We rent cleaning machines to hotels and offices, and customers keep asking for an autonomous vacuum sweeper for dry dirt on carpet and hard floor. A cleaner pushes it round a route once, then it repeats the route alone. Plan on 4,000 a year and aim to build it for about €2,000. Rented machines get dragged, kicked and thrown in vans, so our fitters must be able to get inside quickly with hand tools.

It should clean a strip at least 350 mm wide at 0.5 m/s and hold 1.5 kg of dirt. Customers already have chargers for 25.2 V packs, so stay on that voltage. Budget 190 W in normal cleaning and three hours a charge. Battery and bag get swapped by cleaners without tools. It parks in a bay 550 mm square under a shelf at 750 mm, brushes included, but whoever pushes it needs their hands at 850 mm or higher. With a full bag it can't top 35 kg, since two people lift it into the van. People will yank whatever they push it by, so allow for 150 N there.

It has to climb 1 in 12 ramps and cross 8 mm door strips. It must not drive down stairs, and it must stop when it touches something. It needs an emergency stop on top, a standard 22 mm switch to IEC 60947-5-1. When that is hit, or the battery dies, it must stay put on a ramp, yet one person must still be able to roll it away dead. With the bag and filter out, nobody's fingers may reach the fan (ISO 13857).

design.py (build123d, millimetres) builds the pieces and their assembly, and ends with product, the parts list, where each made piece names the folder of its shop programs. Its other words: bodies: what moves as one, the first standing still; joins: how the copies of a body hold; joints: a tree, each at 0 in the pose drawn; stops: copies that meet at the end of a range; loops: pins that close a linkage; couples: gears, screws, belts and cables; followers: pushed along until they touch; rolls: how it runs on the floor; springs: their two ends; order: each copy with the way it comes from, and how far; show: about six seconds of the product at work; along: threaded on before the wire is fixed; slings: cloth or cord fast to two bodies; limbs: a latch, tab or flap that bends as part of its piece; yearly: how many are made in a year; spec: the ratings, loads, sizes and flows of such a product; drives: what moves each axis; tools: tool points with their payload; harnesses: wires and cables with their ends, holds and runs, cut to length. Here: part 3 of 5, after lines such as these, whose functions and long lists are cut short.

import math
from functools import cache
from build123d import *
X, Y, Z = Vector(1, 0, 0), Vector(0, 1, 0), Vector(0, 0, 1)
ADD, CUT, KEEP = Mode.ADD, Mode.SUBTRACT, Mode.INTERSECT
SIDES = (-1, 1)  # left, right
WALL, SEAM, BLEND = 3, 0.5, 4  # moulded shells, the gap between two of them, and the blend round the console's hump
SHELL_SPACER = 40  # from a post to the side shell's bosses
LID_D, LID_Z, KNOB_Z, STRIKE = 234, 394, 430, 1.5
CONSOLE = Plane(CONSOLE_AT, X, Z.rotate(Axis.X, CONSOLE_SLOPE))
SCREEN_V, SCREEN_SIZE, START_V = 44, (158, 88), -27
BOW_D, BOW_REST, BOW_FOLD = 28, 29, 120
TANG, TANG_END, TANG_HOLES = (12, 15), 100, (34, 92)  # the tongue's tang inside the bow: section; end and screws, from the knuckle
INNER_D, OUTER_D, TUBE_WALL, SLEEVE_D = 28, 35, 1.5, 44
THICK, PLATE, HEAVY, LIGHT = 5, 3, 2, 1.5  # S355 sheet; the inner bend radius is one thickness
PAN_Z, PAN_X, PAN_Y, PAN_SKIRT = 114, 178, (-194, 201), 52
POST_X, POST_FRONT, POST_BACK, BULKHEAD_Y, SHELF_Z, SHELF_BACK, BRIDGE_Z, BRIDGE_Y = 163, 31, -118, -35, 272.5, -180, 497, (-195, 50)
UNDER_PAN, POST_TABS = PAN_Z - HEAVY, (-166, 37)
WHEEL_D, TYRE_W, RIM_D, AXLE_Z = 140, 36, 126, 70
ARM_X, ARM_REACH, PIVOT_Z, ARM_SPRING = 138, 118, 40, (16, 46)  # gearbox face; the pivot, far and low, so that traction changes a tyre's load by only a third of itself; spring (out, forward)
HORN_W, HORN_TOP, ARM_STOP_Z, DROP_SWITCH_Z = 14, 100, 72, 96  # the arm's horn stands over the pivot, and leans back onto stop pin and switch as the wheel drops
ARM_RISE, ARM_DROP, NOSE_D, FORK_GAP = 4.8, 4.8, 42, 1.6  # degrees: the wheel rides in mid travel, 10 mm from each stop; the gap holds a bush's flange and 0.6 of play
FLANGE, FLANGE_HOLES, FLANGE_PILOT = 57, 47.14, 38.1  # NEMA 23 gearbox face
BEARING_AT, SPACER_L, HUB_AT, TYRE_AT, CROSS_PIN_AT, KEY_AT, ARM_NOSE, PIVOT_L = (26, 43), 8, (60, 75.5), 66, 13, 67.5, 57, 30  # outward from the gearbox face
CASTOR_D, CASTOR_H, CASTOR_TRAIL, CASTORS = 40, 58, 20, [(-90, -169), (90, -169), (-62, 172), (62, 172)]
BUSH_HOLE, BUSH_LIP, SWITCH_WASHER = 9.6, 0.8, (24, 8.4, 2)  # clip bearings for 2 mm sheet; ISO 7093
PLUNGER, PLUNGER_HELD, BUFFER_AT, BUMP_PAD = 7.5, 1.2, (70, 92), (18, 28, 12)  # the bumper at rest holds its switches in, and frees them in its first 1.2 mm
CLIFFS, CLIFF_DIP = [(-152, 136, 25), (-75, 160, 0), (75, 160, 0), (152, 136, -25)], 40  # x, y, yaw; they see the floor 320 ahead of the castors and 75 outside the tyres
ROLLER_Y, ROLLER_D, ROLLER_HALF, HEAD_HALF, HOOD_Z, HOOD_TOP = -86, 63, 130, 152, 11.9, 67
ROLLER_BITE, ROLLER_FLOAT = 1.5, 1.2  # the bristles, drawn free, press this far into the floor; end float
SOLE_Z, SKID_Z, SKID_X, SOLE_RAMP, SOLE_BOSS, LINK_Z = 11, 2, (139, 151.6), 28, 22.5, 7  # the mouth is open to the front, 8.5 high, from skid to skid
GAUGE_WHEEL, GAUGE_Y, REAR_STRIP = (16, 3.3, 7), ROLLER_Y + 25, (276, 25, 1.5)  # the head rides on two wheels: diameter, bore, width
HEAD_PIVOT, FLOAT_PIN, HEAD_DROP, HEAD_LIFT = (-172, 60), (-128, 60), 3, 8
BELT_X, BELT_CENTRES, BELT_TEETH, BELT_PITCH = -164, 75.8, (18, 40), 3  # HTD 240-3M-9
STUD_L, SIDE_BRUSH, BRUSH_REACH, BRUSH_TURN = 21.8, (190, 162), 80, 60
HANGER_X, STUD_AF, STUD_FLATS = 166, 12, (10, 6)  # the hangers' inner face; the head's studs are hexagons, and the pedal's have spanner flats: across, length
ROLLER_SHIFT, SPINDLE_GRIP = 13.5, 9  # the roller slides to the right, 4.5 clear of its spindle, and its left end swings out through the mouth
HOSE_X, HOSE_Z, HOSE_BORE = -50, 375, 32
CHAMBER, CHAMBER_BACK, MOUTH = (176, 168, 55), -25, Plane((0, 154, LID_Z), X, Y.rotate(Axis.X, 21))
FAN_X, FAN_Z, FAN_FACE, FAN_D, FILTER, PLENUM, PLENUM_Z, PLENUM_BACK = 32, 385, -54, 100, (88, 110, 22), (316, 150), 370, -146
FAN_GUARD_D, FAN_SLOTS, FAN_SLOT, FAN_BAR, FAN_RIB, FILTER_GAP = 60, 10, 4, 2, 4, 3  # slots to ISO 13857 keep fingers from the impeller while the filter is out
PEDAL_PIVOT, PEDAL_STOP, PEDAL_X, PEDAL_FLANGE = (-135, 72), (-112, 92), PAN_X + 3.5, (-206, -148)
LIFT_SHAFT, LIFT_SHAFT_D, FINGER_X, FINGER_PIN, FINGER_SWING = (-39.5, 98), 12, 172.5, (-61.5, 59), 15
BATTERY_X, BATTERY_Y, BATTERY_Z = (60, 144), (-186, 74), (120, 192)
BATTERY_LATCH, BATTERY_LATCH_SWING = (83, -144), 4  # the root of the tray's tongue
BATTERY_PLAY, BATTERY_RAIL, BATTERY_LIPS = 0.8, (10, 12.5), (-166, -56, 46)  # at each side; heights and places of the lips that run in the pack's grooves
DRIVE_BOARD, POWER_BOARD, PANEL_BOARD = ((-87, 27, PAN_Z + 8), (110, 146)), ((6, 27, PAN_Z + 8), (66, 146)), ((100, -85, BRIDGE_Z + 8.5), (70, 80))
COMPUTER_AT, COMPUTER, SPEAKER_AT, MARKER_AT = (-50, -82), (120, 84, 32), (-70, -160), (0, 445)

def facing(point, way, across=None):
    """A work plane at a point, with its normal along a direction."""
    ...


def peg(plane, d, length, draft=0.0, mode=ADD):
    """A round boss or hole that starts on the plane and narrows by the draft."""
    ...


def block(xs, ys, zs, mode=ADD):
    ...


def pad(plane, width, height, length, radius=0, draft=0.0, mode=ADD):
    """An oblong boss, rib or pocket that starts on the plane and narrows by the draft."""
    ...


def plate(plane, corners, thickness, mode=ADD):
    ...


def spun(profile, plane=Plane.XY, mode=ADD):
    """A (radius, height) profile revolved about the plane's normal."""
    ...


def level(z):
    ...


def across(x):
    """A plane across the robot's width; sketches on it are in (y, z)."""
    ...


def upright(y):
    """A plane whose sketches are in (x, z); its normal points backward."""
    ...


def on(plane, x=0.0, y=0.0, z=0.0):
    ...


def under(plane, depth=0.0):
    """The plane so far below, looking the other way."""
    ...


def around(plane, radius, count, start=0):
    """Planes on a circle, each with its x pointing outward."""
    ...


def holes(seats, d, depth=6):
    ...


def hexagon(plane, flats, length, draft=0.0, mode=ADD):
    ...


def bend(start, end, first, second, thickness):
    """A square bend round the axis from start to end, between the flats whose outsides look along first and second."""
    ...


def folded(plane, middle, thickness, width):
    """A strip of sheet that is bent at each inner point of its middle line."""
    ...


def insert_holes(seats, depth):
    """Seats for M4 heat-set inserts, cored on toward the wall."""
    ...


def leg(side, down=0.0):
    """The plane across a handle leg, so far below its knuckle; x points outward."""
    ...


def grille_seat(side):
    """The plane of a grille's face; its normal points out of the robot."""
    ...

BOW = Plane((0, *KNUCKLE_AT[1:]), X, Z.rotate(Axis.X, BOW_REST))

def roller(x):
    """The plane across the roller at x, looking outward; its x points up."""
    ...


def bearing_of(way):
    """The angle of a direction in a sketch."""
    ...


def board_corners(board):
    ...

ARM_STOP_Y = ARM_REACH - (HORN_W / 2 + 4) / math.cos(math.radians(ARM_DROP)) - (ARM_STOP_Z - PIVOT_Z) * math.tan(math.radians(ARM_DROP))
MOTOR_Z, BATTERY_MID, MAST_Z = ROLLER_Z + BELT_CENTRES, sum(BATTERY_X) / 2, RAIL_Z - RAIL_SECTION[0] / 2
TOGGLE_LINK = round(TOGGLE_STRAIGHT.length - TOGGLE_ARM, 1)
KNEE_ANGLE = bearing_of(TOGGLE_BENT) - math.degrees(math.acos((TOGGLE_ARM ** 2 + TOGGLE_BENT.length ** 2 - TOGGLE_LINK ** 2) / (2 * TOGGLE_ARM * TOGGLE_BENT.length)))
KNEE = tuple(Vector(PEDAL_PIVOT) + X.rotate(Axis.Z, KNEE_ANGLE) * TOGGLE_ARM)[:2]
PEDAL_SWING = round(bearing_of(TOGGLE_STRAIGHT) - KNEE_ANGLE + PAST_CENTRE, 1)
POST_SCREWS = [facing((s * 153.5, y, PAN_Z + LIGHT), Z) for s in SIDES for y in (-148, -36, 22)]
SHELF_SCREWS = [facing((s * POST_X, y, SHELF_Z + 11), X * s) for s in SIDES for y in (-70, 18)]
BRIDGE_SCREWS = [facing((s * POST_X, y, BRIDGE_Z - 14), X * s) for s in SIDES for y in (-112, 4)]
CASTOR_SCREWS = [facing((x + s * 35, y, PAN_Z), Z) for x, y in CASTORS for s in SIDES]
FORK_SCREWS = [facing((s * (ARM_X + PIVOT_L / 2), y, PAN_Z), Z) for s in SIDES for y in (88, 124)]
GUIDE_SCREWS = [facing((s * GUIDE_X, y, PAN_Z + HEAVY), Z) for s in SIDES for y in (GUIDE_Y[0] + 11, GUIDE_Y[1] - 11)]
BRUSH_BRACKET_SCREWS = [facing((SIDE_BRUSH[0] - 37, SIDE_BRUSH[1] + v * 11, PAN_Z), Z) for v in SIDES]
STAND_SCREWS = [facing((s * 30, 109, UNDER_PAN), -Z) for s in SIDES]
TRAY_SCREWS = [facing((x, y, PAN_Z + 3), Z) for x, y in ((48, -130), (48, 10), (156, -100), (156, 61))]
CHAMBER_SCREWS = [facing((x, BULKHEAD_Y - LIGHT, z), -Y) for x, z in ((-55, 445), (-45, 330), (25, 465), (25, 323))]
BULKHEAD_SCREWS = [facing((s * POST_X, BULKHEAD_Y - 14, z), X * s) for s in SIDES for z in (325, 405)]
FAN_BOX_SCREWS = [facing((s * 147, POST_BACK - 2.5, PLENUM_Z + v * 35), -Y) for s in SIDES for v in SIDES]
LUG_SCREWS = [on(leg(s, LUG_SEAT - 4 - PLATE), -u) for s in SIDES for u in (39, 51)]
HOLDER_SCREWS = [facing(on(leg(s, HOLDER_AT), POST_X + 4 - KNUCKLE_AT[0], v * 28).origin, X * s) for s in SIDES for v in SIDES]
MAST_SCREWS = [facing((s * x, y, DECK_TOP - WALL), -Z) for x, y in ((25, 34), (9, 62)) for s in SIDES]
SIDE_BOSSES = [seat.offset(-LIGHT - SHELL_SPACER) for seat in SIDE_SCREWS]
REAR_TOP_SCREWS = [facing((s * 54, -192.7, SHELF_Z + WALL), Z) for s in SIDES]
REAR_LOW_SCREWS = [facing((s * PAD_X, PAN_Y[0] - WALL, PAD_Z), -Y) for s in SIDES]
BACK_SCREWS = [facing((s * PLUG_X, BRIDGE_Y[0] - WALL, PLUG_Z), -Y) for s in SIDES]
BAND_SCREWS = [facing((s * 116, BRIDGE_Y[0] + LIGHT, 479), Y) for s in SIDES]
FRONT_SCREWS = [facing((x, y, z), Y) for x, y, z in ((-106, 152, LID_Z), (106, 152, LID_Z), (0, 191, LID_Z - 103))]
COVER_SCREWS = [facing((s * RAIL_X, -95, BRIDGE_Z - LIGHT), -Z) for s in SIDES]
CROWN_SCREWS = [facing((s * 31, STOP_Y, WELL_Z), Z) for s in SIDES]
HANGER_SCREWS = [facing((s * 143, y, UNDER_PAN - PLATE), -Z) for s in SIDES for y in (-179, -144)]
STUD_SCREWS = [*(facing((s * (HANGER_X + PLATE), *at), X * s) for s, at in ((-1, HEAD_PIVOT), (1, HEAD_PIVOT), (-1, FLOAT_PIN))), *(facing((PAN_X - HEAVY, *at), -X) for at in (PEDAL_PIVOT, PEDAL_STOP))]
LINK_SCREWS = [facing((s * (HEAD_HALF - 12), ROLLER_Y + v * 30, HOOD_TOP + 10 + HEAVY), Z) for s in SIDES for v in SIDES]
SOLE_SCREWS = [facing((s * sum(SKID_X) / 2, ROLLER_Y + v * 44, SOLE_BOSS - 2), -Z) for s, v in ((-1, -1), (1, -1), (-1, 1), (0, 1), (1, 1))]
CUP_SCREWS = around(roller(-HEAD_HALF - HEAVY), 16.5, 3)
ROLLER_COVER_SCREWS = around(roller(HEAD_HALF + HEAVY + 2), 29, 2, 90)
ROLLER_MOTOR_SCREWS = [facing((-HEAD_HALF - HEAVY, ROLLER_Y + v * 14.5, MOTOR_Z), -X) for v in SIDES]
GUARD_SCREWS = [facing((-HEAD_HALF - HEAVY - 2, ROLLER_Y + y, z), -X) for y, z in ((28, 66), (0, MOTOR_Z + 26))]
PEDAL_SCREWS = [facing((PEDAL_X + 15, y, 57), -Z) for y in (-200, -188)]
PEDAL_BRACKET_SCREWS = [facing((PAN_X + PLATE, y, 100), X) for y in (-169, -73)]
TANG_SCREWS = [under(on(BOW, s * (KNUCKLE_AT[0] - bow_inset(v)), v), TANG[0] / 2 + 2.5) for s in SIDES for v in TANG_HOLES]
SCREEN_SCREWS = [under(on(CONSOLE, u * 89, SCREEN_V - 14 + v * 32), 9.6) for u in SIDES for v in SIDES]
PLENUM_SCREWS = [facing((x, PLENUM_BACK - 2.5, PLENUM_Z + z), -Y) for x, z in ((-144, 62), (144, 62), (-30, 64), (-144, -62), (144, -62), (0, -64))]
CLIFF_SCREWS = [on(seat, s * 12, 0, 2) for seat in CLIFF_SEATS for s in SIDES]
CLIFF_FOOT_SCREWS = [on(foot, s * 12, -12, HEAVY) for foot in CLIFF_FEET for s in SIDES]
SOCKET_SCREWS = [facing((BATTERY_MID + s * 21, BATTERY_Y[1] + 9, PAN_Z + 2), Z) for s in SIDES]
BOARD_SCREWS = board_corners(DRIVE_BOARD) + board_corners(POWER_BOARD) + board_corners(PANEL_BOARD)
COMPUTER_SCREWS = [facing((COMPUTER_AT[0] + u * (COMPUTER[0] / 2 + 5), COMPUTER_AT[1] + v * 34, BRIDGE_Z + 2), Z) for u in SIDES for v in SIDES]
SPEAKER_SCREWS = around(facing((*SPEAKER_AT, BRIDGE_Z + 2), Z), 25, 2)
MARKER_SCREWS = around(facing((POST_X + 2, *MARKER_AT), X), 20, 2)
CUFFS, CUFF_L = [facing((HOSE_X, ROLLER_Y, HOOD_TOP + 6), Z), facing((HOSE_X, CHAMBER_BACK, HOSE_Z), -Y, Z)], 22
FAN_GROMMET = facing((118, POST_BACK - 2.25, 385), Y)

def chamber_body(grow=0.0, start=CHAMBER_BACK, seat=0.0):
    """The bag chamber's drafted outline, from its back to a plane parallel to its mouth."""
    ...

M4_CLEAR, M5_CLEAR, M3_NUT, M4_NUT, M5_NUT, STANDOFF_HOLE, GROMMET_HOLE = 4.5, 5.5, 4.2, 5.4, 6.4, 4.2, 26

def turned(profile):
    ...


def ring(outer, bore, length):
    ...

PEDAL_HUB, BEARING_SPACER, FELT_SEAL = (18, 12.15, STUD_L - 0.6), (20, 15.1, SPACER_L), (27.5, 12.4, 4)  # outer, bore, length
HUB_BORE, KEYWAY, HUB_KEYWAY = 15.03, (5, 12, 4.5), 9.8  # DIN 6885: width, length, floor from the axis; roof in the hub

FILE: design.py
def make_tyre():
    half, edge = TYRE_W / 2, WHEEL_D / 2
    with BuildPart() as part:
        spun([(0, -half), (edge - 0.8, -half, 2.5), (edge, 0), (edge - 0.8, half, 2.5), (0, half)], level(TYRE_AT))
        with BuildPart(mode=Mode.PRIVATE) as notch:
            pad(under(level(1)), 6, 5, 10, 0, 2)
        add([seat.location * notch.part for s in SIDES for seat in around(facing((0, 0, TYRE_AT + s * half), Z * s), edge - 0.4, 24, 7.5)], mode=CUT)
        spun([(0, -half), (RIM_D / 2, -half), (RIM_D / 2 - 0.4, half), (0, half)], level(TYRE_AT), CUT)
    return part.part


def make_hub_cap():
    return turned([(14.4, 0), (16.3, 0), (16.27, 3), (15.9, 7, 1), (0, 8), (0, 6.2), (14.2, 5.3)])


def make_spring_seat():
    return turned([(0, -4), (2.6, -4), (3.045, -3), (3.045, 0), (9.5, 0), (9.4, 2), (6.3, 2), (6, 5), (3.6, 5), (3.4, 2), (1.2, 2), (1.1, -2), (0, -2)])


# ---------------------------------------------------------------- brush head, side brush and pedal linkage
def make_hood():
    spout = facing((HOSE_X, ROLLER_Y, HOOD_TOP), Z)
    with BuildPart() as part:
        for half, low, shoulder, top, radius, mode in ((38, HOOD_Z, 46, HOOD_TOP, 12, ADD), (35.5, HOOD_Z, 45, HOOD_TOP - 2.5, 9.5, CUT)):
            right = [(half, low), (half - 1, shoulder, radius), (half - 15 + (mode == CUT) * 1.4, top, radius)]
            plate(on(across(-HEAD_HALF), ROLLER_Y), right + [(-y, *rest) for y, *rest in right[::-1]], 2 * HEAD_HALF, mode)
            if mode == ADD:
                peg(spout.offset(-3), HOSE_BORE + 8.8, 9, 2)
                for seat in LINK_SCREWS:
                    peg(under(seat, HEAVY), 7, 30, -1)
        peg(spout.offset(6), HOSE_BORE + 4.3, 17, 0.6)
        peg(spout.offset(-4), HOSE_BORE + 0.5, 28, 0.6, CUT)
        for seat in LINK_SCREWS:
            peg(under(seat, HEAVY), 2.8, 17, 0.5, CUT)
        with BuildPart(mode=Mode.PRIVATE) as lug:
            plate(across(-6), [(36, HOOD_Z), (38.4, HOOD_Z), (38.6, SOLE_BOSS), (48.3, SOLE_BOSS), (48.2, SOLE_BOSS + 2.5), (36, SOLE_BOSS + 2.5)], 12)
            pad(level(HOOD_Z), 10.4, 100, 14, 0, 1, KEEP)
        add([facing((seat.origin.X, ROLLER_Y, 0), Z, X * (seat.origin.Y - ROLLER_Y)).location * lug.part for seat in SOLE_SCREWS])
        for seat in SOLE_SCREWS:
            peg(under(seat, 4.5), 6.2, 6, 1)
            peg(under(seat, 2), 2.4, 9, 0.5, CUT)
    return part.part


GAUGE_AXLES = [facing((s * sum(SKID_X) / 2, GAUGE_Y, GAUGE_WHEEL[0] / 2), X * s) for s in SIDES]
GAUGE_BORES = [seat.offset(6.3) for seat in GAUGE_AXLES]


def make_sole(drilled=True):
    """A raised front lip between two skids that run along the travel. All three lead with a ramp, which lifts the head onto a sill.
    The ramps end ahead of the gauge wheels, which stand only 2 mm out of the skids. Its screws go in from below."""
    rise, nose, lip = math.tan(math.radians(SOLE_RAMP)), (52, 13), SOLE_Z - 2.5
    ramp = lambda z: nose[0] - (nose[1] - z) / rise
    front = [(34, lip), (ramp(lip), lip), nose, (nose[0], nose[1] + 2.5), (ramp(lip), SOLE_Z), (34, SOLE_Z)]
    skid = [(-50, lip), (-30, SKID_Z), (ramp(SKID_Z), SKID_Z), nose]
    with BuildPart() as part:
        plate(on(across(-SKID_X[0] - 1), ROLLER_Y), front, 2 * SKID_X[0] + 2)
        for x in (-SKID_X[1], SKID_X[0]):
            plate(on(across(x), ROLLER_Y), skid + [(y, z + 2.5) for y, z in skid[::-1]], SKID_X[1] - SKID_X[0])
        for x in (-SKID_X[0] - 1, SKID_X[0]):
            plate(on(across(x), ROLLER_Y), [(34, SKID_Z + 2.5), (ramp(lip), lip + 1), (34, lip + 1)], 1)
        with BuildPart(mode=Mode.PRIVATE) as uprights:
            for seat in SOLE_SCREWS:
                peg(seat.offset(-2), 9.4, SOLE_BOSS, -1)
            for axle_seat in GAUGE_AXLES:
                for s in SIDES:
                    pad(facing((axle_seat.origin.X + s * 5, GAUGE_Y + 1, 12), -Z), 2, 12, 12, 0, -0.6)
            plate(on(across(-160), ROLLER_Y), [*[(y, z + 1) for y, z in skid], (nose[0], 30), (-50, 30)], 320, KEEP)
            block((-SKID_X[0], SKID_X[0]), (ROLLER_Y, 0), (0, lip + 1), CUT)
        add(uprights.part)
        for seat in SOLE_SCREWS:
            spun([(0, -2), (1.6, -2), (1.65, 0), (3.05, 0), (3.4, SOLE_BOSS), (0, SOLE_BOSS)], seat, CUT)
        for axle_seat in GAUGE_AXLES:
            pad(facing((axle_seat.origin.X, GAUGE_Y + 0.5, 0), Z), GAUGE_WHEEL[2] + 0.4, GAUGE_WHEEL[0] + 2, 13, 0, -0.6, CUT)
        if drilled:
            holes(GAUGE_BORES, 3, 12.6)
    return part.part


def make_rear_strip():
    """Soft rubber behind the roller: it closes the mouth at the back and stops what the bristles throw."""
    return slab(*REAR_STRIP)


def stop_slot(x, pivot, stud, span, d, thickness):
    """A slot in a swinging plate, whose ends meet a fixed stud at the two ends of the span."""
    first, last = (Vector(pivot) + (Vector(stud) - Vector(pivot)).rotate(Axis.Z, -angle) for angle in span)
    with BuildSketch(across(x)) as sketch, Locations((first + last) / 2):
        SlotOverall((last - first).length + d, d + (span[1] - span[0]) / 16, rotation=bearing_of(last - first))
    extrude(sketch.sketch, thickness, dir=X, mode=CUT)

def head_link(side):
    """The plate that closes one end of the hood and reaches back to the pivot; the left one carries the motor."""
    axis, (y, z) = HOOD_TOP + 10 - HEAVY, HEAD_PIVOT
    outside = HEAD_HALF + HEAVY
    tower = [(21, axis), (21, MOTOR_Z + 18, 8), (0, MOTOR_Z + 35, 7), (-21, MOTOR_Z + 18, 8), (-21, axis)] if side < 0 else []
    with BuildPart() as part:
        outline = [(-38, LINK_Z, 3), (26, LINK_Z, 3), (38, LINK_Z + 6, 3), (38, axis), *tower, (-42, axis), (y - ROLLER_Y - 10, z + 10, 9), (y - ROLLER_Y - 10, z - 9, 9), (-52, 42, 10)]
        plate(on(across(side * (HEAD_HALF + 1) - 1), ROLLER_Y), outline, HEAVY)
        for v in SIDES:
            start, end, root = ROLLER_Y + v * 23, ROLLER_Y + v * 38, side * (HEAD_HALF - HEAVY)
            bend((root, start, axis), (root, end, axis), X * side, Z, HEAVY)
            plate(level(axis + HEAVY), [(root, start), (side * 133, start, 3), (side * 133, end, 3), (root, end)], HEAVY)
        holes([facing((side * outside, y, z), X * side)], 8.2)
        holes(LINK_SCREWS, 3.9)
        if side < 0:
            for seat, d in ((facing((-outside, ROLLER_Y, MOTOR_Z), -X), 17.8), *((seat, M4_CLEAR) for seat in ROLLER_MOTOR_SCREWS)):
                with BuildSketch(under(seat)):  # slots, to tension the belt
                    SlotCenterToCenter(4, d, rotation=90)
                extrude(amount=HEAVY, mode=CUT)
            stop_slot(-outside, HEAD_PIVOT, FLOAT_PIN, (-HEAD_DROP, HEAD_LIFT), 8, HEAVY)
            holes(GUARD_SCREWS, M3_NUT)
            holes([roller(-outside)], 17)
            holes(CUP_SCREWS, 3.2)
        else:
            pad(under(on(roller(outside), -15.8)), 60, 28.4, HEAVY, 14, mode=CUT)
            holes(ROLLER_COVER_SCREWS, M4_NUT)
    return part.part


def make_head_link_left():
    return head_link(-1)


def make_head_link_right():
    return head_link(1)


def head_hanger(side, studs, front):
    """The head hangs on two of these. Four screws from below free them, and the head comes down on its hose and lead until the belt's guard is in the open.
    The clinch nut of a post's screw is its pilot."""
    x, top, low, back = side * (HANGER_X + PLATE / 2), UNDER_PAN - PLATE / 2, HEAD_PIVOT[1] - 9, HEAD_PIVOT[0] - 15
    with BuildPart() as part:
        folded(upright(front), [(side * 135, top), (x, top), (x, low)], PLATE, front - back)
        fillet(part.edges().filter_by(Axis.X).group_by(Axis.Z)[0], 8)
        holes(HANGER_SCREWS + studs, M5_CLEAR)
        holes(POST_SCREWS, 9.1, 8)
    return part.part


def make_head_hanger_left():
    return head_hanger(-1, STUD_SCREWS[:3:2], FLOAT_PIN[0] + 9)


def make_head_hanger_right():
    return head_hanger(1, STUD_SCREWS[1:2], HANGER_SCREWS[1].origin.Y + 8)


ROLLER_BEARING, BEARING_BOSS = (21.94, 14), 16  # the seat of the spindle's pair of 608 bearings; how far cup and cover reach in
COVER_SEAT = 7 - ROLLER_FLOAT


def make_bearing_cup(machined=True):
    """z = 0 lies on the link plate, and z points toward the roller."""
    floor, top = ROLLER_BEARING[1], BEARING_BOSS
    with BuildPart() as part:
        spun([(10.75, 0), (13.5, 0), (13.8, floor - 0.4), (19.3, floor - 0.4), (19.6, 0), (22, 0), (21.7, top), (7, top), (7, floor + 0.4), (9, floor + 0.4), (9, floor), (10.6, floor)])
        for seat in around(Plane.XY, 16.5, 3):
            peg(seat, 6.8, floor, -1)
            peg(seat, 2.3, 10, 0.5, CUT)
        if machined:
            peg(Plane.XY, *ROLLER_BEARING, mode=CUT)
    return part.part


def make_roller_cover(machined=True):
    """It carries the roller's right bearing. Two thumb screws free it; the roller then slides off its spindle and comes out through the open mouth, left end first."""
    with BuildPart() as part:
        pad(on(level(-4), -3), 39, 74, 2, 14, 1)
        peg(level(-3), 28.1, BEARING_BOSS + 3, 0.6)
        spun([(0, -1.5), (9.3, -1.5), (9.5, COVER_SEAT), (10.6, COVER_SEAT), (10.7, BEARING_BOSS), (0, BEARING_BOSS)], mode=CUT)
        holes(around(level(-2), 29, 2, 90), 4.3)
        if machined:
            peg(level(COVER_SEAT), ROLLER_BEARING[0], BEARING_BOSS, mode=CUT)
    return part.part


def make_thread_guard():
    return turned([(4.05, 0), (24.5, 0), (24.3, 8), (22.8, 8), (22.6, 2), (6.2, 2), (6, 8), (4.13, 8)])


def make_felt_seal():
    return ring(*FELT_SEAL)


def roller_section():
    """A four-armed extrusion; each arm ends in a T-slot for a strip brush."""
    with BuildSketch() as sketch:
        Circle(18)
        Circle(16.4, mode=CUT)
        Circle(6)
        with PolarLocations(8, 4):
            Rectangle(6, 2)
        with PolarLocations(13.3, 4):
            Rectangle(7.4, 8.6)
        with PolarLocations(13.4, 4):
            Rectangle(4.4, 5.4, mode=CUT)
        with PolarLocations(17, 4):
            Rectangle(4, 3, mode=CUT)
        Circle(4.1, mode=CUT)
    return sketch.sketch


CORE_PINS = [facing((0, 0, s * 90), (1, 1, 0)) for s in SIDES]
ROLLER_SHAFT, JOURNAL = (-148, 112), (3.985, 12)  # radius and length of the ends, on which the bearing slides
SPINDLE, SPINDLE_R = (ROLLER_HALF - SPINDLE_GRIP, 6.5 - BELT_X), 4.005  # 8 m5 for the 608 bearings
DOG_PIN, NOTCH = facing((0, 0, ROLLER_HALF - 4.2), (1, 1, 0)), (4, 6.5)  # width, depth


def make_roller_core():
    with BuildPart() as part:
        extrude(roller_section(), ROLLER_HALF, both=True)
        holes([seat.offset(19) for seat in CORE_PINS], 3, 38)
        pad(facing((0, 0, ROLLER_HALF), -Z, DOG_PIN.z_dir), 14, *NOTCH, mode=CUT)
    return part.part


def make_roller_shaft():
    start, end = ROLLER_SHAFT
    with BuildPart() as part:
        half = [(0, 0), (3.5, 0), (JOURNAL[0], 0.5), JOURNAL, (4, JOURNAL[1])]
        spun([(r, start + z) for r, z in half] + [(r, end - z) for r, z in half[::-1]])
        holes([seat.offset(5) for seat in CORE_PINS], 3, 10)
    return part.part


def make_roller_spindle():
    """It carries the pulley; its cross pin drives the notch in the roller's end."""
    start, end = SPINDLE
    with BuildPart() as part:
        spun([(0, start), (3.5, start), (SPINDLE_R, start + 0.5), (SPINDLE_R, end - 0.5), (3.5, end), (0, end)])
        holes([DOG_PIN.offset(5)], 3, 10)
    return part.part


def make_belt_guard():
    face = roller(-HEAD_HALF - HEAVY)
    with BuildPart() as part:
        for wall, mode in ((0, ADD), (1.8, CUT)):
            with BuildSketch(face):
                slant = math.asin(3.5 / BELT_CENTRES)
                ends = [(x + r * math.sin(slant), r * math.cos(slant)) for x, r in ((0, 24.5 - wall), (BELT_CENTRES, 21 - wall))]
                with BuildLine():
                    Line(*ends)
                    ThreePointArc(ends[1], (BELT_CENTRES + 21 - wall, 0), (ends[1][0], -ends[1][1]))
                    Line(*[(x, -y) for x, y in ends[::-1]])
                    ThreePointArc((ends[0][0], -ends[0][1]), (wall - 24.5, 0), ends[0])
                make_face()
            extrude(amount=19.3 - wall, dir=face.z_dir, taper=1, mode=mode)
            if mode == ADD:
                for seat in GUARD_SCREWS:
                    peg(seat.offset(-2), 12.5, 2, 2)
        holes(GUARD_SCREWS, 3.4)
    return part.part


def make_pedal_lever():
    """The pedal sits on the flange of its tail, and its nose is the toggle's first arm."""
    (y, z), root, (tail, heel) = PEDAL_PIVOT, PEDAL_X + 2 * PLATE, PEDAL_FLANGE
    arm = X.rotate(Axis.Z, KNEE_ANGLE)
    nose = [(*tuple(Vector(KNEE) + arm * 8 + Z.cross(arm) * 8 * s)[:2], 7) for s in SIDES]
    with BuildPart() as part:
        plate(across(PEDAL_X), [(tail, 63), (heel + 3, 63), (heel + 5, 57, 3), *nose, (y + 39, z - 10, 6), (y + 44, z + 16, 10), (y + 25, z + 38, 10), (y - 42, 70, 5), (tail, 70, 2)], PLATE)
        bend((root, tail, 63), (root, heel, 63), -X, -Z, PLATE)
        plate(level(57), [(root, heel), (PEDAL_X + 22, heel, 2), (PEDAL_X + 22, tail + 5, 2), (PEDAL_X + 18, tail, 2), (root, tail)], PLATE)
        holes([facing((PEDAL_X + PLATE, y, z), X)], PEDAL_HUB[0] + 0.1, PLATE)
        holes([facing((PEDAL_X + PLATE, *KNEE), X)], 8.2, PLATE)
        holes(PEDAL_SCREWS, 3.9)
        stop_slot(PEDAL_X, PEDAL_PIVOT, PEDAL_STOP, (0, PEDAL_SWING), 12, PLATE)
    return part.part


def make_lift_link():
    with BuildPart() as part:
        pad(on(Plane.XY, TOGGLE_LINK / 2), TOGGLE_LINK + 19, 19, THICK, 9)
        holes([on(level(THICK), x) for x in (0, TOGGLE_LINK)], 8.2)
    return part.part


def lift_finger(back):
    """Its sloping edge bears under the wheel arm's nose; at rest it clears the arm's whole drop. x points forward from the shaft, and y up."""
    plate(Plane.XY, [(10.5, 10.5, 10), *back, (16, -60, 3), (23, -56.3, 2), (9, -26.3, 10)], PLATE)
    holes([level(PLATE)], LIFT_SHAFT_D + 0.1)


def make_lift_finger():
    with BuildPart() as part:
        lift_finger([(-10.5, 10.5, 10), (-12, -50, 14)])
    return part.part


def make_lift_crank():
    """The right finger, with the eye for the toggle's link."""
    with BuildPart() as part:
        lift_finger([(-8, 10.5, 10), (-33, -41, 9), (-16, -55, 10)])
        holes([on(level(PLATE), *(Vector(FINGER_PIN) - Vector(LIFT_SHAFT)))], 8.2)
    return part.part


LIFT_HALF, LIFT_TAP = FINGER_X + PLATE, 15


def make_lift_shaft():
    edge = LIFT_SHAFT_D / 2
    half = [(0, LIFT_HALF - LIFT_TAP), (3, LIFT_HALF - LIFT_TAP), (3, LIFT_HALF), (edge - 0.3, LIFT_HALF), (edge, LIFT_HALF - 0.3)]
    return turned(half + [(r, -z) for r, z in half[::-1]])


def make_pedal_bracket():
    """It holds the outer ends of the pedal's pivot and stop."""
    foot, cheek, back, front = PAN_X + PLATE / 2, PAN_X + STUD_L + 0.2 + PLATE / 2, -156, -86
    with BuildPart() as part:
        folded(level(90), [(foot, back - 21), (foot, back), (cheek, back), (cheek, front), (foot, front), (foot, front + 21)], PLATE, 20)
        plate(across(cheek - PLATE / 2), [(back + 8, 91), (back + 12, 63, 8), (-126, 63, 8), (front - 12, 84, 6), (front - 10, 91)], PLATE)
        holes([facing((cheek + PLATE / 2, *at), X) for at in (PEDAL_PIVOT, PEDAL_STOP)], 8.1)
        holes(PEDAL_BRACKET_SCREWS, M5_CLEAR)
    return part.part


# wire, coil radius, pitch, degrees of wrap, leg length, degrees of preload; one leg lies under the stop stud, the other on the end of the lever's flange
PEDAL_SPRING, PEDAL_SPRING_TURN = (1.2, 10.3, 2.2, 4 * 360 + 75, 28, 90), 97.3


def pedal_spring_path():
    _, radius, pitch, wrap, length, _ = PEDAL_SPRING
    with BuildLine() as path:
        coil = Helix(pitch, pitch * wrap / 360, radius)
        out = Y.rotate(Axis.Z, wrap)
        Spline(coil @ 0 - Y * length, coil @ 0, tangents=(Y, coil % 0))
        Spline(coil @ 1, coil @ 1 + out * length, tangents=(coil % 1, out))
    return path.wire()


def make_pedal_spring():
    path = pedal_spring_path()
    with BuildPart() as part:
        with BuildSketch(facing(path @ 0, path % 0)):
            Circle(PEDAL_SPRING[0] / 2)
        sweep(path=path)
    return part.part


FERRULE = (2.6, 14)  # hole, depth
TUFTS = [facing(seat.origin, seat.x_dir - Z * 0.5, seat.y_dir) for seat in around(level(26.5), 14, 3)]


def make_brush_hub(drilled=True):
    with BuildPart() as part:
        spun([(1.7, 35), (4, 35), (21.5, 27), (22, 18), (24.5, 18), (24, 28.6), (12.4, 33.9), (12, 54), (10.4, 54), (10, 37), (5.9, 38), (5.6, 52), (3.15, 52), (3.02, 38), (1.7, 38)])  # the cup is a hair shield
        pad(on(level(38), 3.52), 2, 4.6, 14, 0, 0.55)  # flat for the D shaft
        for seat in around(level(18), 17, 3):
            with BuildPart(mode=Mode.PRIVATE) as socket:
                pad(seat, 12, 4.2, 16, 0, -0.55)
                spun([(5, 17), (23, 17), (23, 27.8), (5, 36)], mode=KEEP)
            add(socket.part)
        for seat in TUFTS if drilled else ():
            peg(seat, *FERRULE, mode=CUT)
    return part.part


# ---------------------------------------------------------------- air path
def make_bag_chamber():
    pocket, inlet = facing((FAN_X, CHAMBER_BACK + 2.5, LID_Z), -Y), facing((HOSE_X, CHAMBER_BACK, HOSE_Z), Y)
    with BuildPart() as flange:
        pad(facing((0, 110, LID_Z), Y), CHAMBER[0] + 14, CHAMBER[1] + 14, 110, CHAMBER[2] + 7, 0.6)
        split(bisect_by=MOUTH.offset(-1), keep=Keep.BOTTOM)
        split(bisect_by=MOUTH.offset(-3.5))
    with BuildPart() as ears:
        for seat in FRONT_SCREWS:
            inward = Vector(-seat.origin.X, 0, LID_Z - seat.origin.Z).normalized()
            pad(facing(seat.origin + inward * 10 - Y * 13, Y, inward), 14, 2.4, 20, 0, -1)
        split(bisect_by=MOUTH.offset(-3), keep=Keep.BOTTOM)
        for seat in FRONT_SCREWS:
            peg(seat.offset(-3), 17, 10, -1, CUT)
            peg(under(seat, 3), 10, 10, 1)
    with BuildPart() as slots:  # the fan's guard
        with BuildSketch():
            with GridLocations(FAN_SLOT + FAN_BAR, 1, FAN_SLOTS, 1):
                Rectangle(FAN_SLOT, FAN_GUARD_D)
            Circle(FAN_GUARD_D / 2, mode=KEEP)
            Rectangle(FAN_GUARD_D, FAN_RIB, mode=CUT)
        extrude(amount=WALL, taper=2)
    with BuildPart() as part:
        add([chamber_body(seat=-1), flange.part, ears.part])
        add(chamber_body(-2.5, CHAMBER_BACK + 2.5, 1), mode=CUT)
        floor = facing((0, CHAMBER_BACK + 2, LID_Z), Y)
        for s in SIDES:  # ribs keep the bag off the walls, so that all of it breathes
            pad(on(floor, 0, s * 68), 70, 1.8, 4.8, 0, 1)
            for v in SIDES:
                pad(on(floor, s * (CHAMBER[0] / 2 - 3.2), v * 20), 5.6, 2.4, 55, 0, 0.55)
                pad(on(floor, v * 20, s * (CHAMBER[1] / 2 - 3.2)), 2.4, 5.6, 55, 0, 0.55)
        pad(pocket, FILTER[0] + 6, FILTER[1] + 6, CHAMBER_BACK - FAN_FACE - 1.5, 13, 1)
        pad(pocket, FILTER[0] + 0.42, FILTER[1] + 0.42, FILTER[2], 10.21, 0.55, CUT)
        pad(pocket.offset(FILTER[2]), FILTER[0] - 4, FILTER[1] - 4, FILTER_GAP, 8, 2, CUT)
        with Locations(on(pocket, 0, FAN_Z - LID_Z, FILTER[2] + FILTER_GAP)):
            add(slots.part, mode=CUT)
        spun([(0, -20), (17.9, -20), (18.2, 0), (18.2, 2.5), (17.9, 24), (0, 24)], inlet)
        peg(inlet.offset(-20), HOSE_BORE - 0.8, 44, -0.55, CUT)
        for seat in CHAMBER_SCREWS:
            peg(under(seat, LIGHT), 9.5, CHAMBER_BACK - BULKHEAD_Y + 1, -1)
        insert_holes([seat.offset(-LIGHT) for seat in CHAMBER_SCREWS], 10)
        insert_holes([seat.offset(-3) for seat in FRONT_SCREWS], 8)
    return part.part


def make_fan_box():
    front, cup, depth = facing((0, POST_BACK, PLENUM_Z), -Y), facing((FAN_X, POST_BACK, FAN_Z), Y), POST_BACK - PLENUM_BACK
    shoulder, mouth = FAN_FACE - 44 - POST_BACK, FAN_FACE + 2 - POST_BACK
    with BuildPart() as part:
        pad(front, *PLENUM, depth, 18, -1)
        pad(front.offset(2.5), PLENUM[0] - 5, PLENUM[1] - 5, depth, 15.5, -1, CUT)
        peg(cup, FAN_D + 12.8, mouth, 0.6)
        spun([(0, -3), (53.9, -3), (53.5, shoulder - 2.5), (44, shoulder - 2.5), (44, shoulder), (53, shoulder), (53.5, mouth), (0, mouth)], cup, CUT)
        for seat in PLENUM_SCREWS:
            peg(under(seat, 2.5), 7, depth - 1, -0.6)
            peg(under(seat, 2.5), 2.8, depth - 3, 0.5, CUT)
        holes(FAN_BOX_SCREWS, M5_CLEAR)
        holes([FAN_GROMMET.offset(2.25)], GROMMET_HOLE)
    return part.part


def make_exhaust_duct():
    """The fan box's lid, with a duct to each grille."""
    with BuildPart() as part:
        pad(facing((0, PLENUM_BACK, PLENUM_Z), -Y), PLENUM[0] + 1, PLENUM[1] + 1, 2.5, 18.5, 2)
        for s in SIDES:
            end = grille_seat(s).offset(-9.5)
            root = facing((end.origin.X, PLENUM_BACK, end.origin.Z), -Y)
            with BuildPart(mode=Mode.PRIVATE) as duct:
                peg(root, 91, 60, 1)
                split(bisect_by=end, keep=Keep.BOTTOM)
            add(duct.part)
            peg(root, 86.4, 60, 1, CUT)
        holes(PLENUM_SCREWS, 3.9)
    return part.part


def make_fan_mount():
    """Drawn free; its lip is squeezed from 4.9 to 4. A thin ridge takes the squeeze, so that it seals with some 150 N and stays soft."""
    return turned([(42, -2), (44.4, -2), (44.8, -4.9), (45.6, -4.9), (46, -2), (53.2, -2, 1), (53, 10), (FAN_D / 2 + 0.1, 10), (FAN_D / 2 - 0.1, 0), (42, 0)])


def make_battery_tray():
    floor, width, length = BATTERY_Z[0], BATTERY_X[1] - BATTERY_X[0], BATTERY_Y[1] - BATTERY_Y[0]
    wall, (low, high) = width / 2 + BATTERY_PLAY, BATTERY_RAIL
    half = [(wall + 2.8, floor - 2.5), (wall + 2.5, floor + 24), (wall + 0.25, floor + 24), (wall, floor)]
    with BuildPart() as part:
        plate(on(upright(BATTERY_Y[1]), BATTERY_MID), half + [(-x, z) for x, z in half[::-1]], length)
        for s in SIDES:
            for y in BATTERY_LIPS:  # each lip holds the pack down, and is formed through a window in the floor
                pad(facing((BATTERY_MID + s * (wall - 1), y, floor + low), Z), 5, 28, high - low, 1.5, 2)
                pad(facing((BATTERY_MID + s * (wall - 2.2), y, floor - 3), Z), 5.4, 30, low + 3, 0, 1, CUT)
        for u in (-35, 0, 35):
            pad(facing((BATTERY_MID + u, -44, floor - 2.5), -Z), 2.2, 224, floor - 2.5 - PAN_Z, 0, 2)
        for seat, way in zip(TRAY_SCREWS, (X, X, -X, -X)):
            side = Plane(seat.origin + Z.cross(way) * 6, way, way.cross(Z))
            plate(side, [(-5.2, -3), (9, -3), (9.2, 1), (10, 1), (10, 2.8), (6.4, 2.8), (6.2, 0), (-5.2, 0)], 12)
        holes(TRAY_SCREWS, M5_CLEAR)
        x, root = BATTERY_LATCH  # a tongue of the floor hooks behind the battery; a finger presses its end down
        barb = [(1, -2.5), (1, 0), (-0.5, 0), (-0.55, 2.4), (-1.6, 2.4), (-7, -0.5), (-14, -0.5), (-13.9, -2.5)]
        plate(on(across(x - 12), BATTERY_Y[0], floor), barb, 24)
        for s in SIDES:
            pad(facing((x + s * 12.2, root - 40, floor + 3), -Z), 2.4, 80, 6, 1, -1, CUT)
    return part.part


def bare_board(board):
    width, depth = board[1]
    with BuildPart() as part:
        pad(Plane.XY, width, depth, 1.6)
        holes(board_corners(((0, 0, 0), board[1])), 3.2)
    return part.part


def make_drive_board():
    return bare_board(DRIVE_BOARD)


def make_power_board():
    return bare_board(POWER_BOARD)


def make_panel_board():
    return bare_board(PANEL_BOARD)


# ---------------------------------------------------------------- bought parts
def screw(d, length, head, key=0):
    """head: the profile of its side. key: the hexagon socket's size; without one it has a cross recess."""
    top = head[-1][1]
    with BuildPart() as part:
        spun([(0, -length), (0.38 * d, -length), (d / 2, 0.12 * d - length), (d / 2, 0), *head, (0, top)])
        if key:
            hexagon(under(level(top)), key, 0.6 * top, mode=CUT)
        else:
            for size in ((0.9 * d, 0.2 * d), (0.2 * d, 0.9 * d)):
                pad(under(level(top)), *size, 0.55 * top, mode=CUT)
    return part.part


@cache
def button_screw(d, length):
    edge = min(0.95 * d, 5.25)
    return screw(d, length, [(edge, 0), (edge, 0.1 * d), (0.72 * edge, 0.42 * d), (0.45 * edge, 0.55 * d)], {3: 2, 4: 2.5, 5: 3, 6: 4}[d])


@cache
def cap_screw(d, length):
    edge, key = {2: (1.9, 1.5), 5: (4.25, 4), 6: (5, 5)}[d]
    return screw(d, length, [(edge, 0), (edge, 0.9 * d), (0.9 * edge, d)], key)


@cache
def tapping_screw(d, length):
    return screw(d, length, [(0.95 * d, 0), (0.95 * d, 0.48 * d), (0.63 * d, 0.83 * d)])


def make_thumb_screw():
    with BuildPart() as part:
        spun([(0, -8), (1.5, -8), (2, -7.5), (2, 0), (4, 0), (4, 6), (8, 6, 0.5), (8, 9.5, 0.5), (0, 9.5)])
        holes(around(level(9.5), 8.2, 18), 1.4, 3.5)
    return part.part


def make_shoulder_screw():
    """z = 0 is the foot of its shoulder."""
    with BuildPart() as part:
        spun([(0, -10), (2.3, -10), (3, -9.3), (3, 0), (3.99, 0), (3.99, 4), (6.5, 4), (6.5, 9, 0.5), (0, 9)])
        hexagon(under(level(9)), 4, 3.3, mode=CUT)
    return part.part


@cache
def clinch_nut(d):
    body, height, shank = {3: (6.3, 1.5, M3_NUT), 4: (7.9, 2, M4_NUT), 5: (8.7, 2, M5_NUT)}[d]
    return turned([(d / 2, -0.9), (shank / 2, -0.9), (shank / 2, 0), (body / 2, 0), (body / 2, height), (d / 2, height)])


@cache
def nut(d, flats, height):
    with BuildPart() as part:
        hexagon(Plane.XY, flats, height)
        peg(Plane.XY, d, height, mode=CUT)
    return part.part


def make_shell_spacer():
    with BuildPart() as part:
        hexagon(Plane.XY, 8, SHELL_SPACER)
        spun([(0, -6), (1.5, -6), (2, -5.5), (2, 0), (0, 0)])
        peg(under(level(SHELL_SPACER)), 4, 10, mode=CUT)
    return part.part


def make_lock_nut():
    with BuildPart() as part:
        add(nut(8, 13, 6.8))
        spun([(4, 6.8), (6.1, 6.8), (5.2, 9.2), (4, 9.2)])
    return part.part


@cache
def rod(d, length):
    return turned([(0, 0), (d / 2 - 0.2, 0), (d / 2, 0.2), (d / 2, length - 0.2), (d / 2 - 0.2, length), (0, length)])


def spring_pin(d, length):
    with BuildPart() as part:
        add(ring(d + 0.08, 0.6 * d, length))
        block((0, d), (-0.1, 0.1), (0, length), CUT)
    return part.part


def make_e_clip():
    with BuildPart() as part:
        add(ring(12, 6, 0.7))
        plate(Plane.XY, [(0, -2.6), (7, -3.4), (7, 3.4), (0, 2.6)], 1, CUT)
    return part.part


def make_guide_bush():
    """It is slit, and snaps into the sheet; z = 0 is the face under its flange."""
    edge, tip = BUSH_HOLE / 2, -HEAVY - BUSH_LIP
    with BuildPart() as part:
        spun([(4.08, tip), (edge, tip), (edge + 0.4, -HEAVY), (edge, -HEAVY), (edge, 0), (6.5, 0), (6.5, BUSH_LIP), (4.4, BUSH_LIP), (4.08, 0)])
        block((0, 7), (-0.8, 0.8), (tip, BUSH_LIP), CUT)
    return part.part


def make_circlip():
    with BuildPart() as part:
        add(ring(33.7, 28.4, 1.2))
        block((10, 20), (-3, 3), (0, 2), CUT)
    return part.part


def make_friction_ring():
    """Soft felt, drawn free: it keeps the leg from rattling, and drags with about 1 N."""
    return ring(33, INNER_D - 0.1, 3)


def make_key():
    with BuildPart() as part:
        pad(facing((0, KEYWAY[2], KEY_AT), Y), *KEYWAY[:2], 5, 2.49)
    return part.part


def make_grommet(bore=20):
    edge = GROMMET_HOLE / 2
    return turned([(bore / 2, -2.5, 1), (edge, -2.5, 1), (15, -0.8), (15, 0), (edge, 0), (edge, 2), (16, 2), (16, 4.5, 1), (bore / 2, 4.5, 1)])


def make_wheel_motor():
    with BuildPart() as part:
        pad(level(-10), FLANGE, FLANGE, 10, 5)
        spun([(0, -134), (22, -134, 2), (22, -108), (28, -108, 2), (28, -52), (27, -51), (28, -50), (28, -10), (FLANGE_PILOT / 2, -10), (FLANGE_PILOT / 2, 2), (0, 2)])
        peg(level(-20), 12.1, 22, mode=CUT)
        holes([on(Plane.XY, u * FLANGE_HOLES / 2, v * FLANGE_HOLES / 2) for u in SIDES for v in SIDES], 5, 10)
    return part.part


def make_wheel_motor_shaft():
    with BuildPart() as part:
        spun([(0, -20), (6, -20), (6, 20.5), (5.5, 21), (0, 21)])
        peg(facing((0, -7, CROSS_PIN_AT), Y), 4, 14, mode=CUT)
    return part.part


def make_castor_stem():
    return turned([(0, 44), (6, 44), (6, 46), (4, 46), (4, 52), (16, 52, 2), (16, CASTOR_H, 2), (4, CASTOR_H), (4, CASTOR_H + 14), (0, CASTOR_H + 14)])


def make_castor_fork():
    with BuildPart() as part:
        plate(across(-22), [(15, 51.9), (-22, 51.9, 6), (-CASTOR_TRAIL - 11, 11, 8), (-CASTOR_TRAIL + 6, 11, 8), (15, 44)], 44)
        plate(upright(20), [(-22, 0), (22, 0), (22, 51.9, 9), (-22, 51.9, 9)], 60, KEEP)
        plate(upright(20), [(-18, 0), (18, 0), (18, 46.1, 5), (-18, 46.1, 5)], 60, CUT)
        peg(level(40), 8.1, 13, mode=CUT)
        for s in SIDES:  # the axle, with a head on each cheek
            spun([(0, 0), (3, 0), (3, 22), (5.5, 22), (5.5, 24, 1.5), (0, 24)], facing((0, -CASTOR_TRAIL, CASTOR_D / 2), X * s))
    return part.part


def make_castor_wheel():
    edge = CASTOR_D / 2
    return turned([(3.05, -17.7), (6, -17.7), (7, -12), (12, -12), (13, -13.5), (edge, -13.5, 7), (edge, 13.5, 7), (13, 13.5), (12, 12), (7, 12), (6, 17.7), (3.05, 17.7)])


def make_switch():
    with BuildPart() as part:
        block((-10, 10), (-5, 5), (-3.2, 3.2))
        holes([on(level(3.2), u * 4.75, -2) for u in SIDES], 2.3, 7)
        peg(facing((0, -1, 0), Y), 3.1, 7, mode=CUT)
    return part.part


def make_switch_plunger():
    with BuildPart() as part:
        spun([(0, 1), (1.5, 1), (1.5, PLUNGER, 1), (0, PLUNGER)], facing((0, 0, 0), Y))
    return part.part


def make_cliff_sensor():
    with BuildPart() as part:
        pad(Plane.XY, 31, 12, 2, 3)
        pad(Plane.XY, 17, 12, 11, 1)
        pad(under(level(11)), 8.2, 4.8, 4, mode=CUT)  # JST PH socket
        for u in SIDES:
            peg(under(on(Plane.XY, u * 3)), 4.5, 1.5)
        holes([on(level(2), u * 12) for u in SIDES], 3.4)
    return part.part


def make_lidar():
    with BuildPart() as part:
        spun([(0, 0), (35, 0), (35, 36, 2), (31, 37), (28, 68, 5), (0, 68)])
        holes(around(under(Plane.XY), 28, 4, 45), 3)
    return part.part


def make_roller_motor():
    with BuildPart() as part:
        spun([(0, -70), (8, -70), (8, -67), (21, -67, 2), (21, 0, 1), (8.75, 0), (8.75, 4.5), (2.55, 4.5), (2.55, -20), (0, -20)])
        holes([on(Plane.XY, 0, v * 14.5) for v in SIDES], 4, 8)
    return part.part


def pitch_radius(teeth):
    return teeth * BELT_PITCH / math.pi / 2


def make_pulley(teeth=BELT_TEETH[1], bore=8, flanges=()):
    tip = pitch_radius(teeth) - 0.38
    with BuildPart() as part:
        with BuildSketch(level(-5)):
            Circle(tip)
            with PolarLocations(tip - 0.3, teeth):
                Circle(0.95, mode=CUT)
        extrude(amount=10)
        for s in flanges:
            peg(facing((0, 0, 5 * s), Z * s), 2 * tip + 4.4, 1.5)
        peg(level(-7), bore, 14, mode=CUT)
        peg(facing((0, 0, 0), Y), 3, tip + 1, mode=CUT)
    return part.part


def make_set_screw():
    with BuildPart() as part:
        spun([(0, -4), (1, -4), (1.5, -3.5), (1.5, 0), (0, 0)])
        hexagon(under(Plane.XY), 1.5, 2, mode=CUT)
    return part.part


def make_belt():
    small, large = (pitch_radius(teeth) for teeth in BELT_TEETH)
    slant = math.asin((large - small) / BELT_CENTRES)
    with BuildPart() as part:
        with BuildSketch(level(-4.5)):
            for grow, mode in ((0.85, ADD), (-0.38, CUT)):
                ends = [(x + (r + grow) * math.sin(slant), (r + grow) * math.cos(slant)) for x, r in ((0, large), (BELT_CENTRES, small))]
                Polygon(*[(x, -y) for x, y in ends], *ends[::-1], align=None, mode=mode)
                Circle(large + grow, mode=mode)
                with Locations((BELT_CENTRES, 0)):
                    Circle(small + grow, mode=mode)
        extrude(amount=9)
    return part.part


def make_strip_brush():
    half = [(11.3, 2.6), (15.5, 2.6), (15.5, 1.3), (18.2, 1.4), (ROLLER_D / 2, 2.2)]
    with BuildPart() as part:
        plate(level(-ROLLER_HALF), half + [(x, -y) for x, y in half[::-1]], 2 * ROLLER_HALF)
    return part.part


def make_brush_motor():
    with BuildPart() as part:
        spun([(3.05, -6), (6, -6), (6, 0), (18.5, 0), (18.5, 24), (17.3, 24), (17.3, 56, 2), (0, 56), (0, 10), (3.05, 10)])
        holes(around(under(Plane.XY), 15.5, 3), 3)
    return part.part


def make_brush_motor_shaft():
    with BuildPart() as part:
        spun([(1.5, -22), (3, -22), (3, 10), (0, 10), (0, -14), (1.5, -14)])
        block((2.5, 4), (-3, 3), (-22, -7), CUT)
    return part.part


def make_tuft():
    """Drawn as the floor bends it: free, its tip would reach 8 mm lower."""
    seat = TUFTS[0]
    landing = seat.origin + seat.z_dir * (1.5 - seat.origin.Z) / seat.z_dir.Z
    with BuildPart() as part:
        peg(Plane.XY, FERRULE[0] - 0.1, FERRULE[1])
        with BuildSketch(level(FERRULE[1])):
            Ellipse(2.1, 2)
        for radius, spread in ((landing.X, 5.5), (BRUSH_REACH, 7)):
            with BuildSketch(Plane(seat.location.inverse() * facing((radius, 0, landing.Z), X).location)):
                Ellipse(spread, landing.Z)
        loft(ruled=True)
    return part.part


def make_hose():
    pitch, folds = 14, 17
    start, end = (seat.offset(CUFF_L).origin for seat in CUFFS)
    ridge = [(2.5 * (k % 2), start.Z + k * pitch / 2) for k in range(2 * folds + 1)]
    with BuildPart() as part:
        with BuildLine(across(HOSE_X)) as path:
            FilletPolyline((ROLLER_Y, ridge[-1][1]), (ROLLER_Y, HOSE_Z), (end.Y, HOSE_Z), radius=36)
        with BuildSketch(facing((HOSE_X, ROLLER_Y, ridge[-1][1]), Z)):
            Circle(19.2)
            Circle(18.1, mode=CUT)
        sweep(path=path.wire())
        spun([(19.2 + r, z) for r, z in ridge] + [(18.1 + r, z) for r, z in ridge[::-1]], facing((HOSE_X, ROLLER_Y, 0), Z))
    return part.part


def make_hose_clip():
    with BuildPart() as part:
        add(ring(39.2, 38, 7))
        block((19.2, 23), (-4, 4), (0, 7))
    return part.part


def make_dust_bag():
    inlet = facing((HOSE_X, CHAMBER_BACK + 5, HOSE_Z), Y)
    with BuildPart() as part:
        for wall, mode in ((0, ADD), (0.6, CUT)):
            with BuildPart(mode=mode):
                pad(facing((0, CHAMBER_BACK + 7 + wall, LID_Z), Y), CHAMBER[0] - 12 - 2 * wall, CHAMBER[1] - 12 - 2 * wall, 220, CHAMBER[2] - 7 - wall)
                split(bisect_by=MOUTH.offset(-7 - wall), keep=Keep.BOTTOM)
        peg(inlet, 58, 2.6)
        peg(inlet, HOSE_BORE + 4.25, 4, mode=CUT)
    return part.part


def make_hepa_filter():
    """Its soft rim, drawn free, seals in the pocket; three bars keep the bag off the pleats and serve as a grip."""
    width, height, depth = FILTER
    with BuildPart() as part:
        pad(Plane.XY, width + 1.6, height + 1.6, depth, 10.8)
        pad(Plane.XY, width - 8, height - 8, depth, 3, mode=CUT)
        with GridLocations(5, 1, 15, 1):
            Box(2.5, height - 6, depth - 2, align=(Align.CENTER, Align.CENTER, Align.MIN))
        with Locations(level(-1.5)), GridLocations(1, 28, 1, 3):
            Box(width - 3, 3, 5)
    return part.part


def make_blower():
    """z runs with the air, from the inlet face."""
    edge = FAN_D / 2
    with BuildPart() as part:
        spun([(18, 0), (edge, 0, 2), (edge, 40, 2), (29, 40), (29, 80, 3), (0, 80), (0, 60), (4.05, 60), (4.05, 24), (29, 24), (29, 38), (edge - 1.5, 38), (edge - 1.5, 1.5), (18, 1.5)])
        holes(around(level(40), 35.5, 12), 11, 3)
    return part.part


def make_impeller():
    with BuildPart() as part:
        spun([(0, 12), (6, 14), (8, 18), (44, 18), (44, 19.5), (8, 19.5), (8, 23.9), (4, 23.9), (4, 60), (0, 60)])
        spun([(18, 3), (44, 8), (44, 9), (18, 4)])
        for vane in around(level(8.6), 31, 9):
            pad(vane.rotated((0, 0, 50)), 30, 1, 9.6)
    return part.part

def make_battery():
    width, length, height = (b - a for a, b in (BATTERY_X, BATTERY_Y, BATTERY_Z))
    with BuildPart() as part:
        pad(facing((0, 0, height / 2), -Y), width, height, length, 5)
        plate(level(height / 2 - 8), [(-30, -length), (-26, -length - 19, 6), (18, -length - 19, 6), (22, -length)], 16)  # pull handle
        plate(level(height / 2 - 8), [(-23, -length), (-21, -length - 14, 3), (13, -length - 14, 3), (15, -length)], 16, CUT)
        for u in (-9, 0, 9):  # funnels lead the blades between sprung jaws
            plate(on(level(8.5), u), [(-2.5, 0), (-0.9, -2.5), (-0.9, -11), (0.9, -11), (0.9, -2.5), (2.5, 0)], 13, CUT)
        low, high = BATTERY_RAIL[0] - 0.4, BATTERY_RAIL[1] + 1
        for s in SIDES:
            plate(across(s * width / 2 - 3.6), [(0, low - 2), (-8, low), (-length, low), (-length, high), (-8, high), (0, high + 2)], 7.2, CUT)
            pad(facing((s * 10, 0, 28), -Y), 5.3, 7, 20, 2.6, mode=CUT)
    return part.part


def make_battery_socket():
    rise = BATTERY_Z[0] - PAN_Z
    with BuildPart() as part:
        block((-26, 26), (1, 17), (0, 2))
        block((-16, 16), (0, 17), (0, rise + 33))
        for s in SIDES:  # tapered pins centre the pack before the blades enter
            spun([(0, 0), (2.5, 0), (2.5, 13), (0.8, 19), (0, 19)], facing((s * 10, 0, rise + 28), -Y))
        for u in (-9, 0, 9):
            block((u - 0.5, u + 0.5), (-10, 0), (rise + 10, rise + 20))
        holes([on(level(2), u * 21, 9) for u in SIDES], 3.4)
    return part.part


USB_A, USB_C = (12.5, 5.1, 12), (8.4, 2.6, 6.5)  # receptacles: width, height, depth
COMPUTER_PORTS = {name: (facing((x, y, 12), way), size) for name, x, y, way, size in (
    ("supply", 60, 2, X, (10.4, 7.4, 6)), ("screen", 60, -30, X, USB_A), ("depth", -5, 42, Y, USB_A), ("marker", 40, 42, Y, USB_A), ("aerial", -60, 25, -X, (6.4, 6.4, 4)))}
SCREEN_PORT, CAMERA_PORT = facing((45, SCREEN_V - 5, -15), X), facing((-12.5, 25, 10), -X)


def make_computer():
    width, depth, height = COMPUTER
    with BuildPart() as part:
        pad(Plane.XY, width + 20, depth, 2, 4)
        pad(Plane.XY, width, depth, height - 8, 4)
        with Locations(level(height - 4)), GridLocations(8, 1, 14, 1):
            Box(2, depth - 6, 8)
        for seat, size in COMPUTER_PORTS.values():
            pad(under(seat), *size, mode=CUT)
        holes([on(level(2), u * (width / 2 + 5), v * 34) for u in SIDES for v in SIDES], 3.4)
    return part.part


def make_screen():
    middle = on(level(-WALL), 0, SCREEN_V)
    with BuildPart() as part:
        pad(under(middle), 166, 100, 7, 2)
        pad(middle, SCREEN_SIZE[0] - 3, SCREEN_SIZE[1] - 2, 1, 2)  # 7 inch active area, 155 x 86
        pad(under(middle, 7), 90, 50, 9, 2)
        pad(under(SCREEN_PORT), *USB_C, mode=CUT)
        for seat in SCREEN_SCREWS:
            ear = facing(CONSOLE.to_local_coords(seat.origin), Z)
            pad(on(ear, -math.copysign(2, ear.origin.X)), 12, 8, 0.6, 2)
            peg(ear, 3.2, 1, mode=CUT)
    return part.part


def make_depth_camera():
    with BuildPart() as part:
        pad(Plane.XY, 25, 90, 25, 12)
        pad(under(CAMERA_PORT), *USB_C, mode=CUT)
        holes([under(on(Plane.XY, 0, v * 22.5)) for v in SIDES], 3, 5)
        holes([on(level(25), 0, v) for v in (-27, -10, 12, 27)], 9, 1)
    return part.part


def make_marker_camera():
    with BuildPart() as part:
        pad(Plane.XY, 48, 30, 2, 4)
        pad(Plane.XY, 30, 30, 24, 3)
        peg(Plane.XY, 14, 38)
        holes(around(level(2), 20, 2), 3.4)
    return part.part


def make_speaker():
    with BuildPart() as part:
        pad(Plane.XY, 58, 12, 2, 5)
        spun([(0, 0), (20, 0), (20, 14), (18, 14), (6, 9), (0, 11)])
        holes(around(level(2), 25, 2), 3.4)
    return part.part


def slab(width, depth, height):
    with BuildPart() as part:
        pad(Plane.XY, width, depth, height)
    return part.part


def make_warning_label():
    """It wraps the part of the grip that faces up, toward whoever pushes, once the bow is unfolded."""
    with BuildPart() as part:
        add(ring(BOW_D + 0.3, BOW_D, 90))
        block((10.7, 15), (-10, 10), (-1, 91), KEEP)
    return part.part


def panel_switch(thread, bezel, height, cap, depth):
    """The fixed part of a push button: bezel above the panel, threaded body below, and the bore for its cap."""
    return turned([(0, -depth), (thread / 2 - 1, -depth), (thread / 2 - 1, -14), (thread / 2, -13), (thread / 2, 0), (bezel / 2, 0), (bezel / 2 - 0.5, height, 1), (cap / 2 + 0.1, height), (cap / 2 + 0.1, 0.5), (4.05, 0.5), (4.05, -10), (0, -10)])


# ---------------------------------------------------------------- fasteners and other repeated parts, by the planes on which they sit
def behind(seats, grip):
    return [under(seat, grip) for seat in seats]


def sunk(seats, depth):
    return [seat.offset(-depth) for seat in seats]


def knuckle(side, out=0.0):
    """The plane across a knuckle's hinge, looking outward; y runs along the bow."""
    return facing(leg(side).origin + X * side * out, X * side, BOW.y_dir.cross(X * side))


M5_NUTS = {
    "Chassis-1": behind(POST_SCREWS, 3.5) + behind(GUIDE_SCREWS, 4) + behind(TRAY_SCREWS + REAR_LOW_SCREWS + PEDAL_BRACKET_SCREWS + HANGER_SCREWS, 5),
    "Post left-1": behind(FAN_BOX_SCREWS[:2], 4) + behind(HOLDER_SCREWS[:2], 5.5),
    "Post right-1": behind(FAN_BOX_SCREWS[2:], 4) + behind(HOLDER_SCREWS[2:], 5.5),
    "Shelf-1": behind(SHELF_SCREWS, 3), "Bulkhead-1": behind(BULKHEAD_SCREWS, 3), "Bridge-1": behind(BRIDGE_SCREWS, 3) + behind(BACK_SCREWS, 4.5),
    "Brush bracket-1": behind(BRUSH_BRACKET_SCREWS, 4), "Lidar stand-1": behind(STAND_SCREWS, 4),
    **{f"Arm fork-{k + 1}": behind(FORK_SCREWS[2 * k:2 * k + 2], 4) for k in range(2)},
    **{f"Castor bracket-{k + 1}": behind(CASTOR_SCREWS[2 * k:2 * k + 2], 4) for k in range(len(CASTORS))},
}
M4_NUTS = {
    "Post left-1": behind(LUG_SCREWS[:2], 8.5), "Post right-1": behind(LUG_SCREWS[2:], 8.5), "Shelf-1": behind(REAR_TOP_SCREWS, 4.5),
    "Mast-1": behind(MAST_SCREWS[:2], 5) + behind(CROWN_SCREWS, 6), "Camera bracket-1": behind(MAST_SCREWS[2:], 5), "Head link right-1": behind(ROLLER_COVER_SCREWS, 4),
}
M3_NUTS = {
    "Chassis-1": behind(SOCKET_SCREWS, 4), "Bridge-1": behind(COMPUTER_SCREWS + SPEAKER_SCREWS, 3.5), "Post right-1": behind(MARKER_SCREWS, 3.5),
    "Head link left-1": behind(GUARD_SCREWS, 4), "Shelf-1": behind(CLIFF_FOOT_SCREWS, 3.5),
    **{f"Cliff bracket-{k + 1}": behind(CLIFF_SCREWS[2 * k:2 * k + 2], 4) for k in range(len(CLIFFS))},
}
STANDOFFS = {"Chassis-1": sunk(BOARD_SCREWS[:8], 11.6), "Bridge-1": sunk(BOARD_SCREWS[8:], 11.6)}
INSERTS = {
    "Base left-1": SIDE_BOSSES[:3], "Base right-1": SIDE_BOSSES[3:], "Bow upper-1": sunk(TANG_SCREWS, TANG[0] + 2.5),
    "Waist band-1": sunk(BAND_SCREWS, LIGHT), "Top cover-1": sunk(COVER_SCREWS, LIGHT), "Bag chamber-1": sunk(CHAMBER_SCREWS, LIGHT) + sunk(FRONT_SCREWS, 3),
}
PRESSED = (M5_NUTS, M4_NUTS, M3_NUTS, STANDOFFS, INSERTS)
ARM_PINS = [facing((s * (ARM_X - FORK_GAP - HEAVY), ARM_STOP_Y, ARM_STOP_Z), X * s, -Z) for s in SIDES]
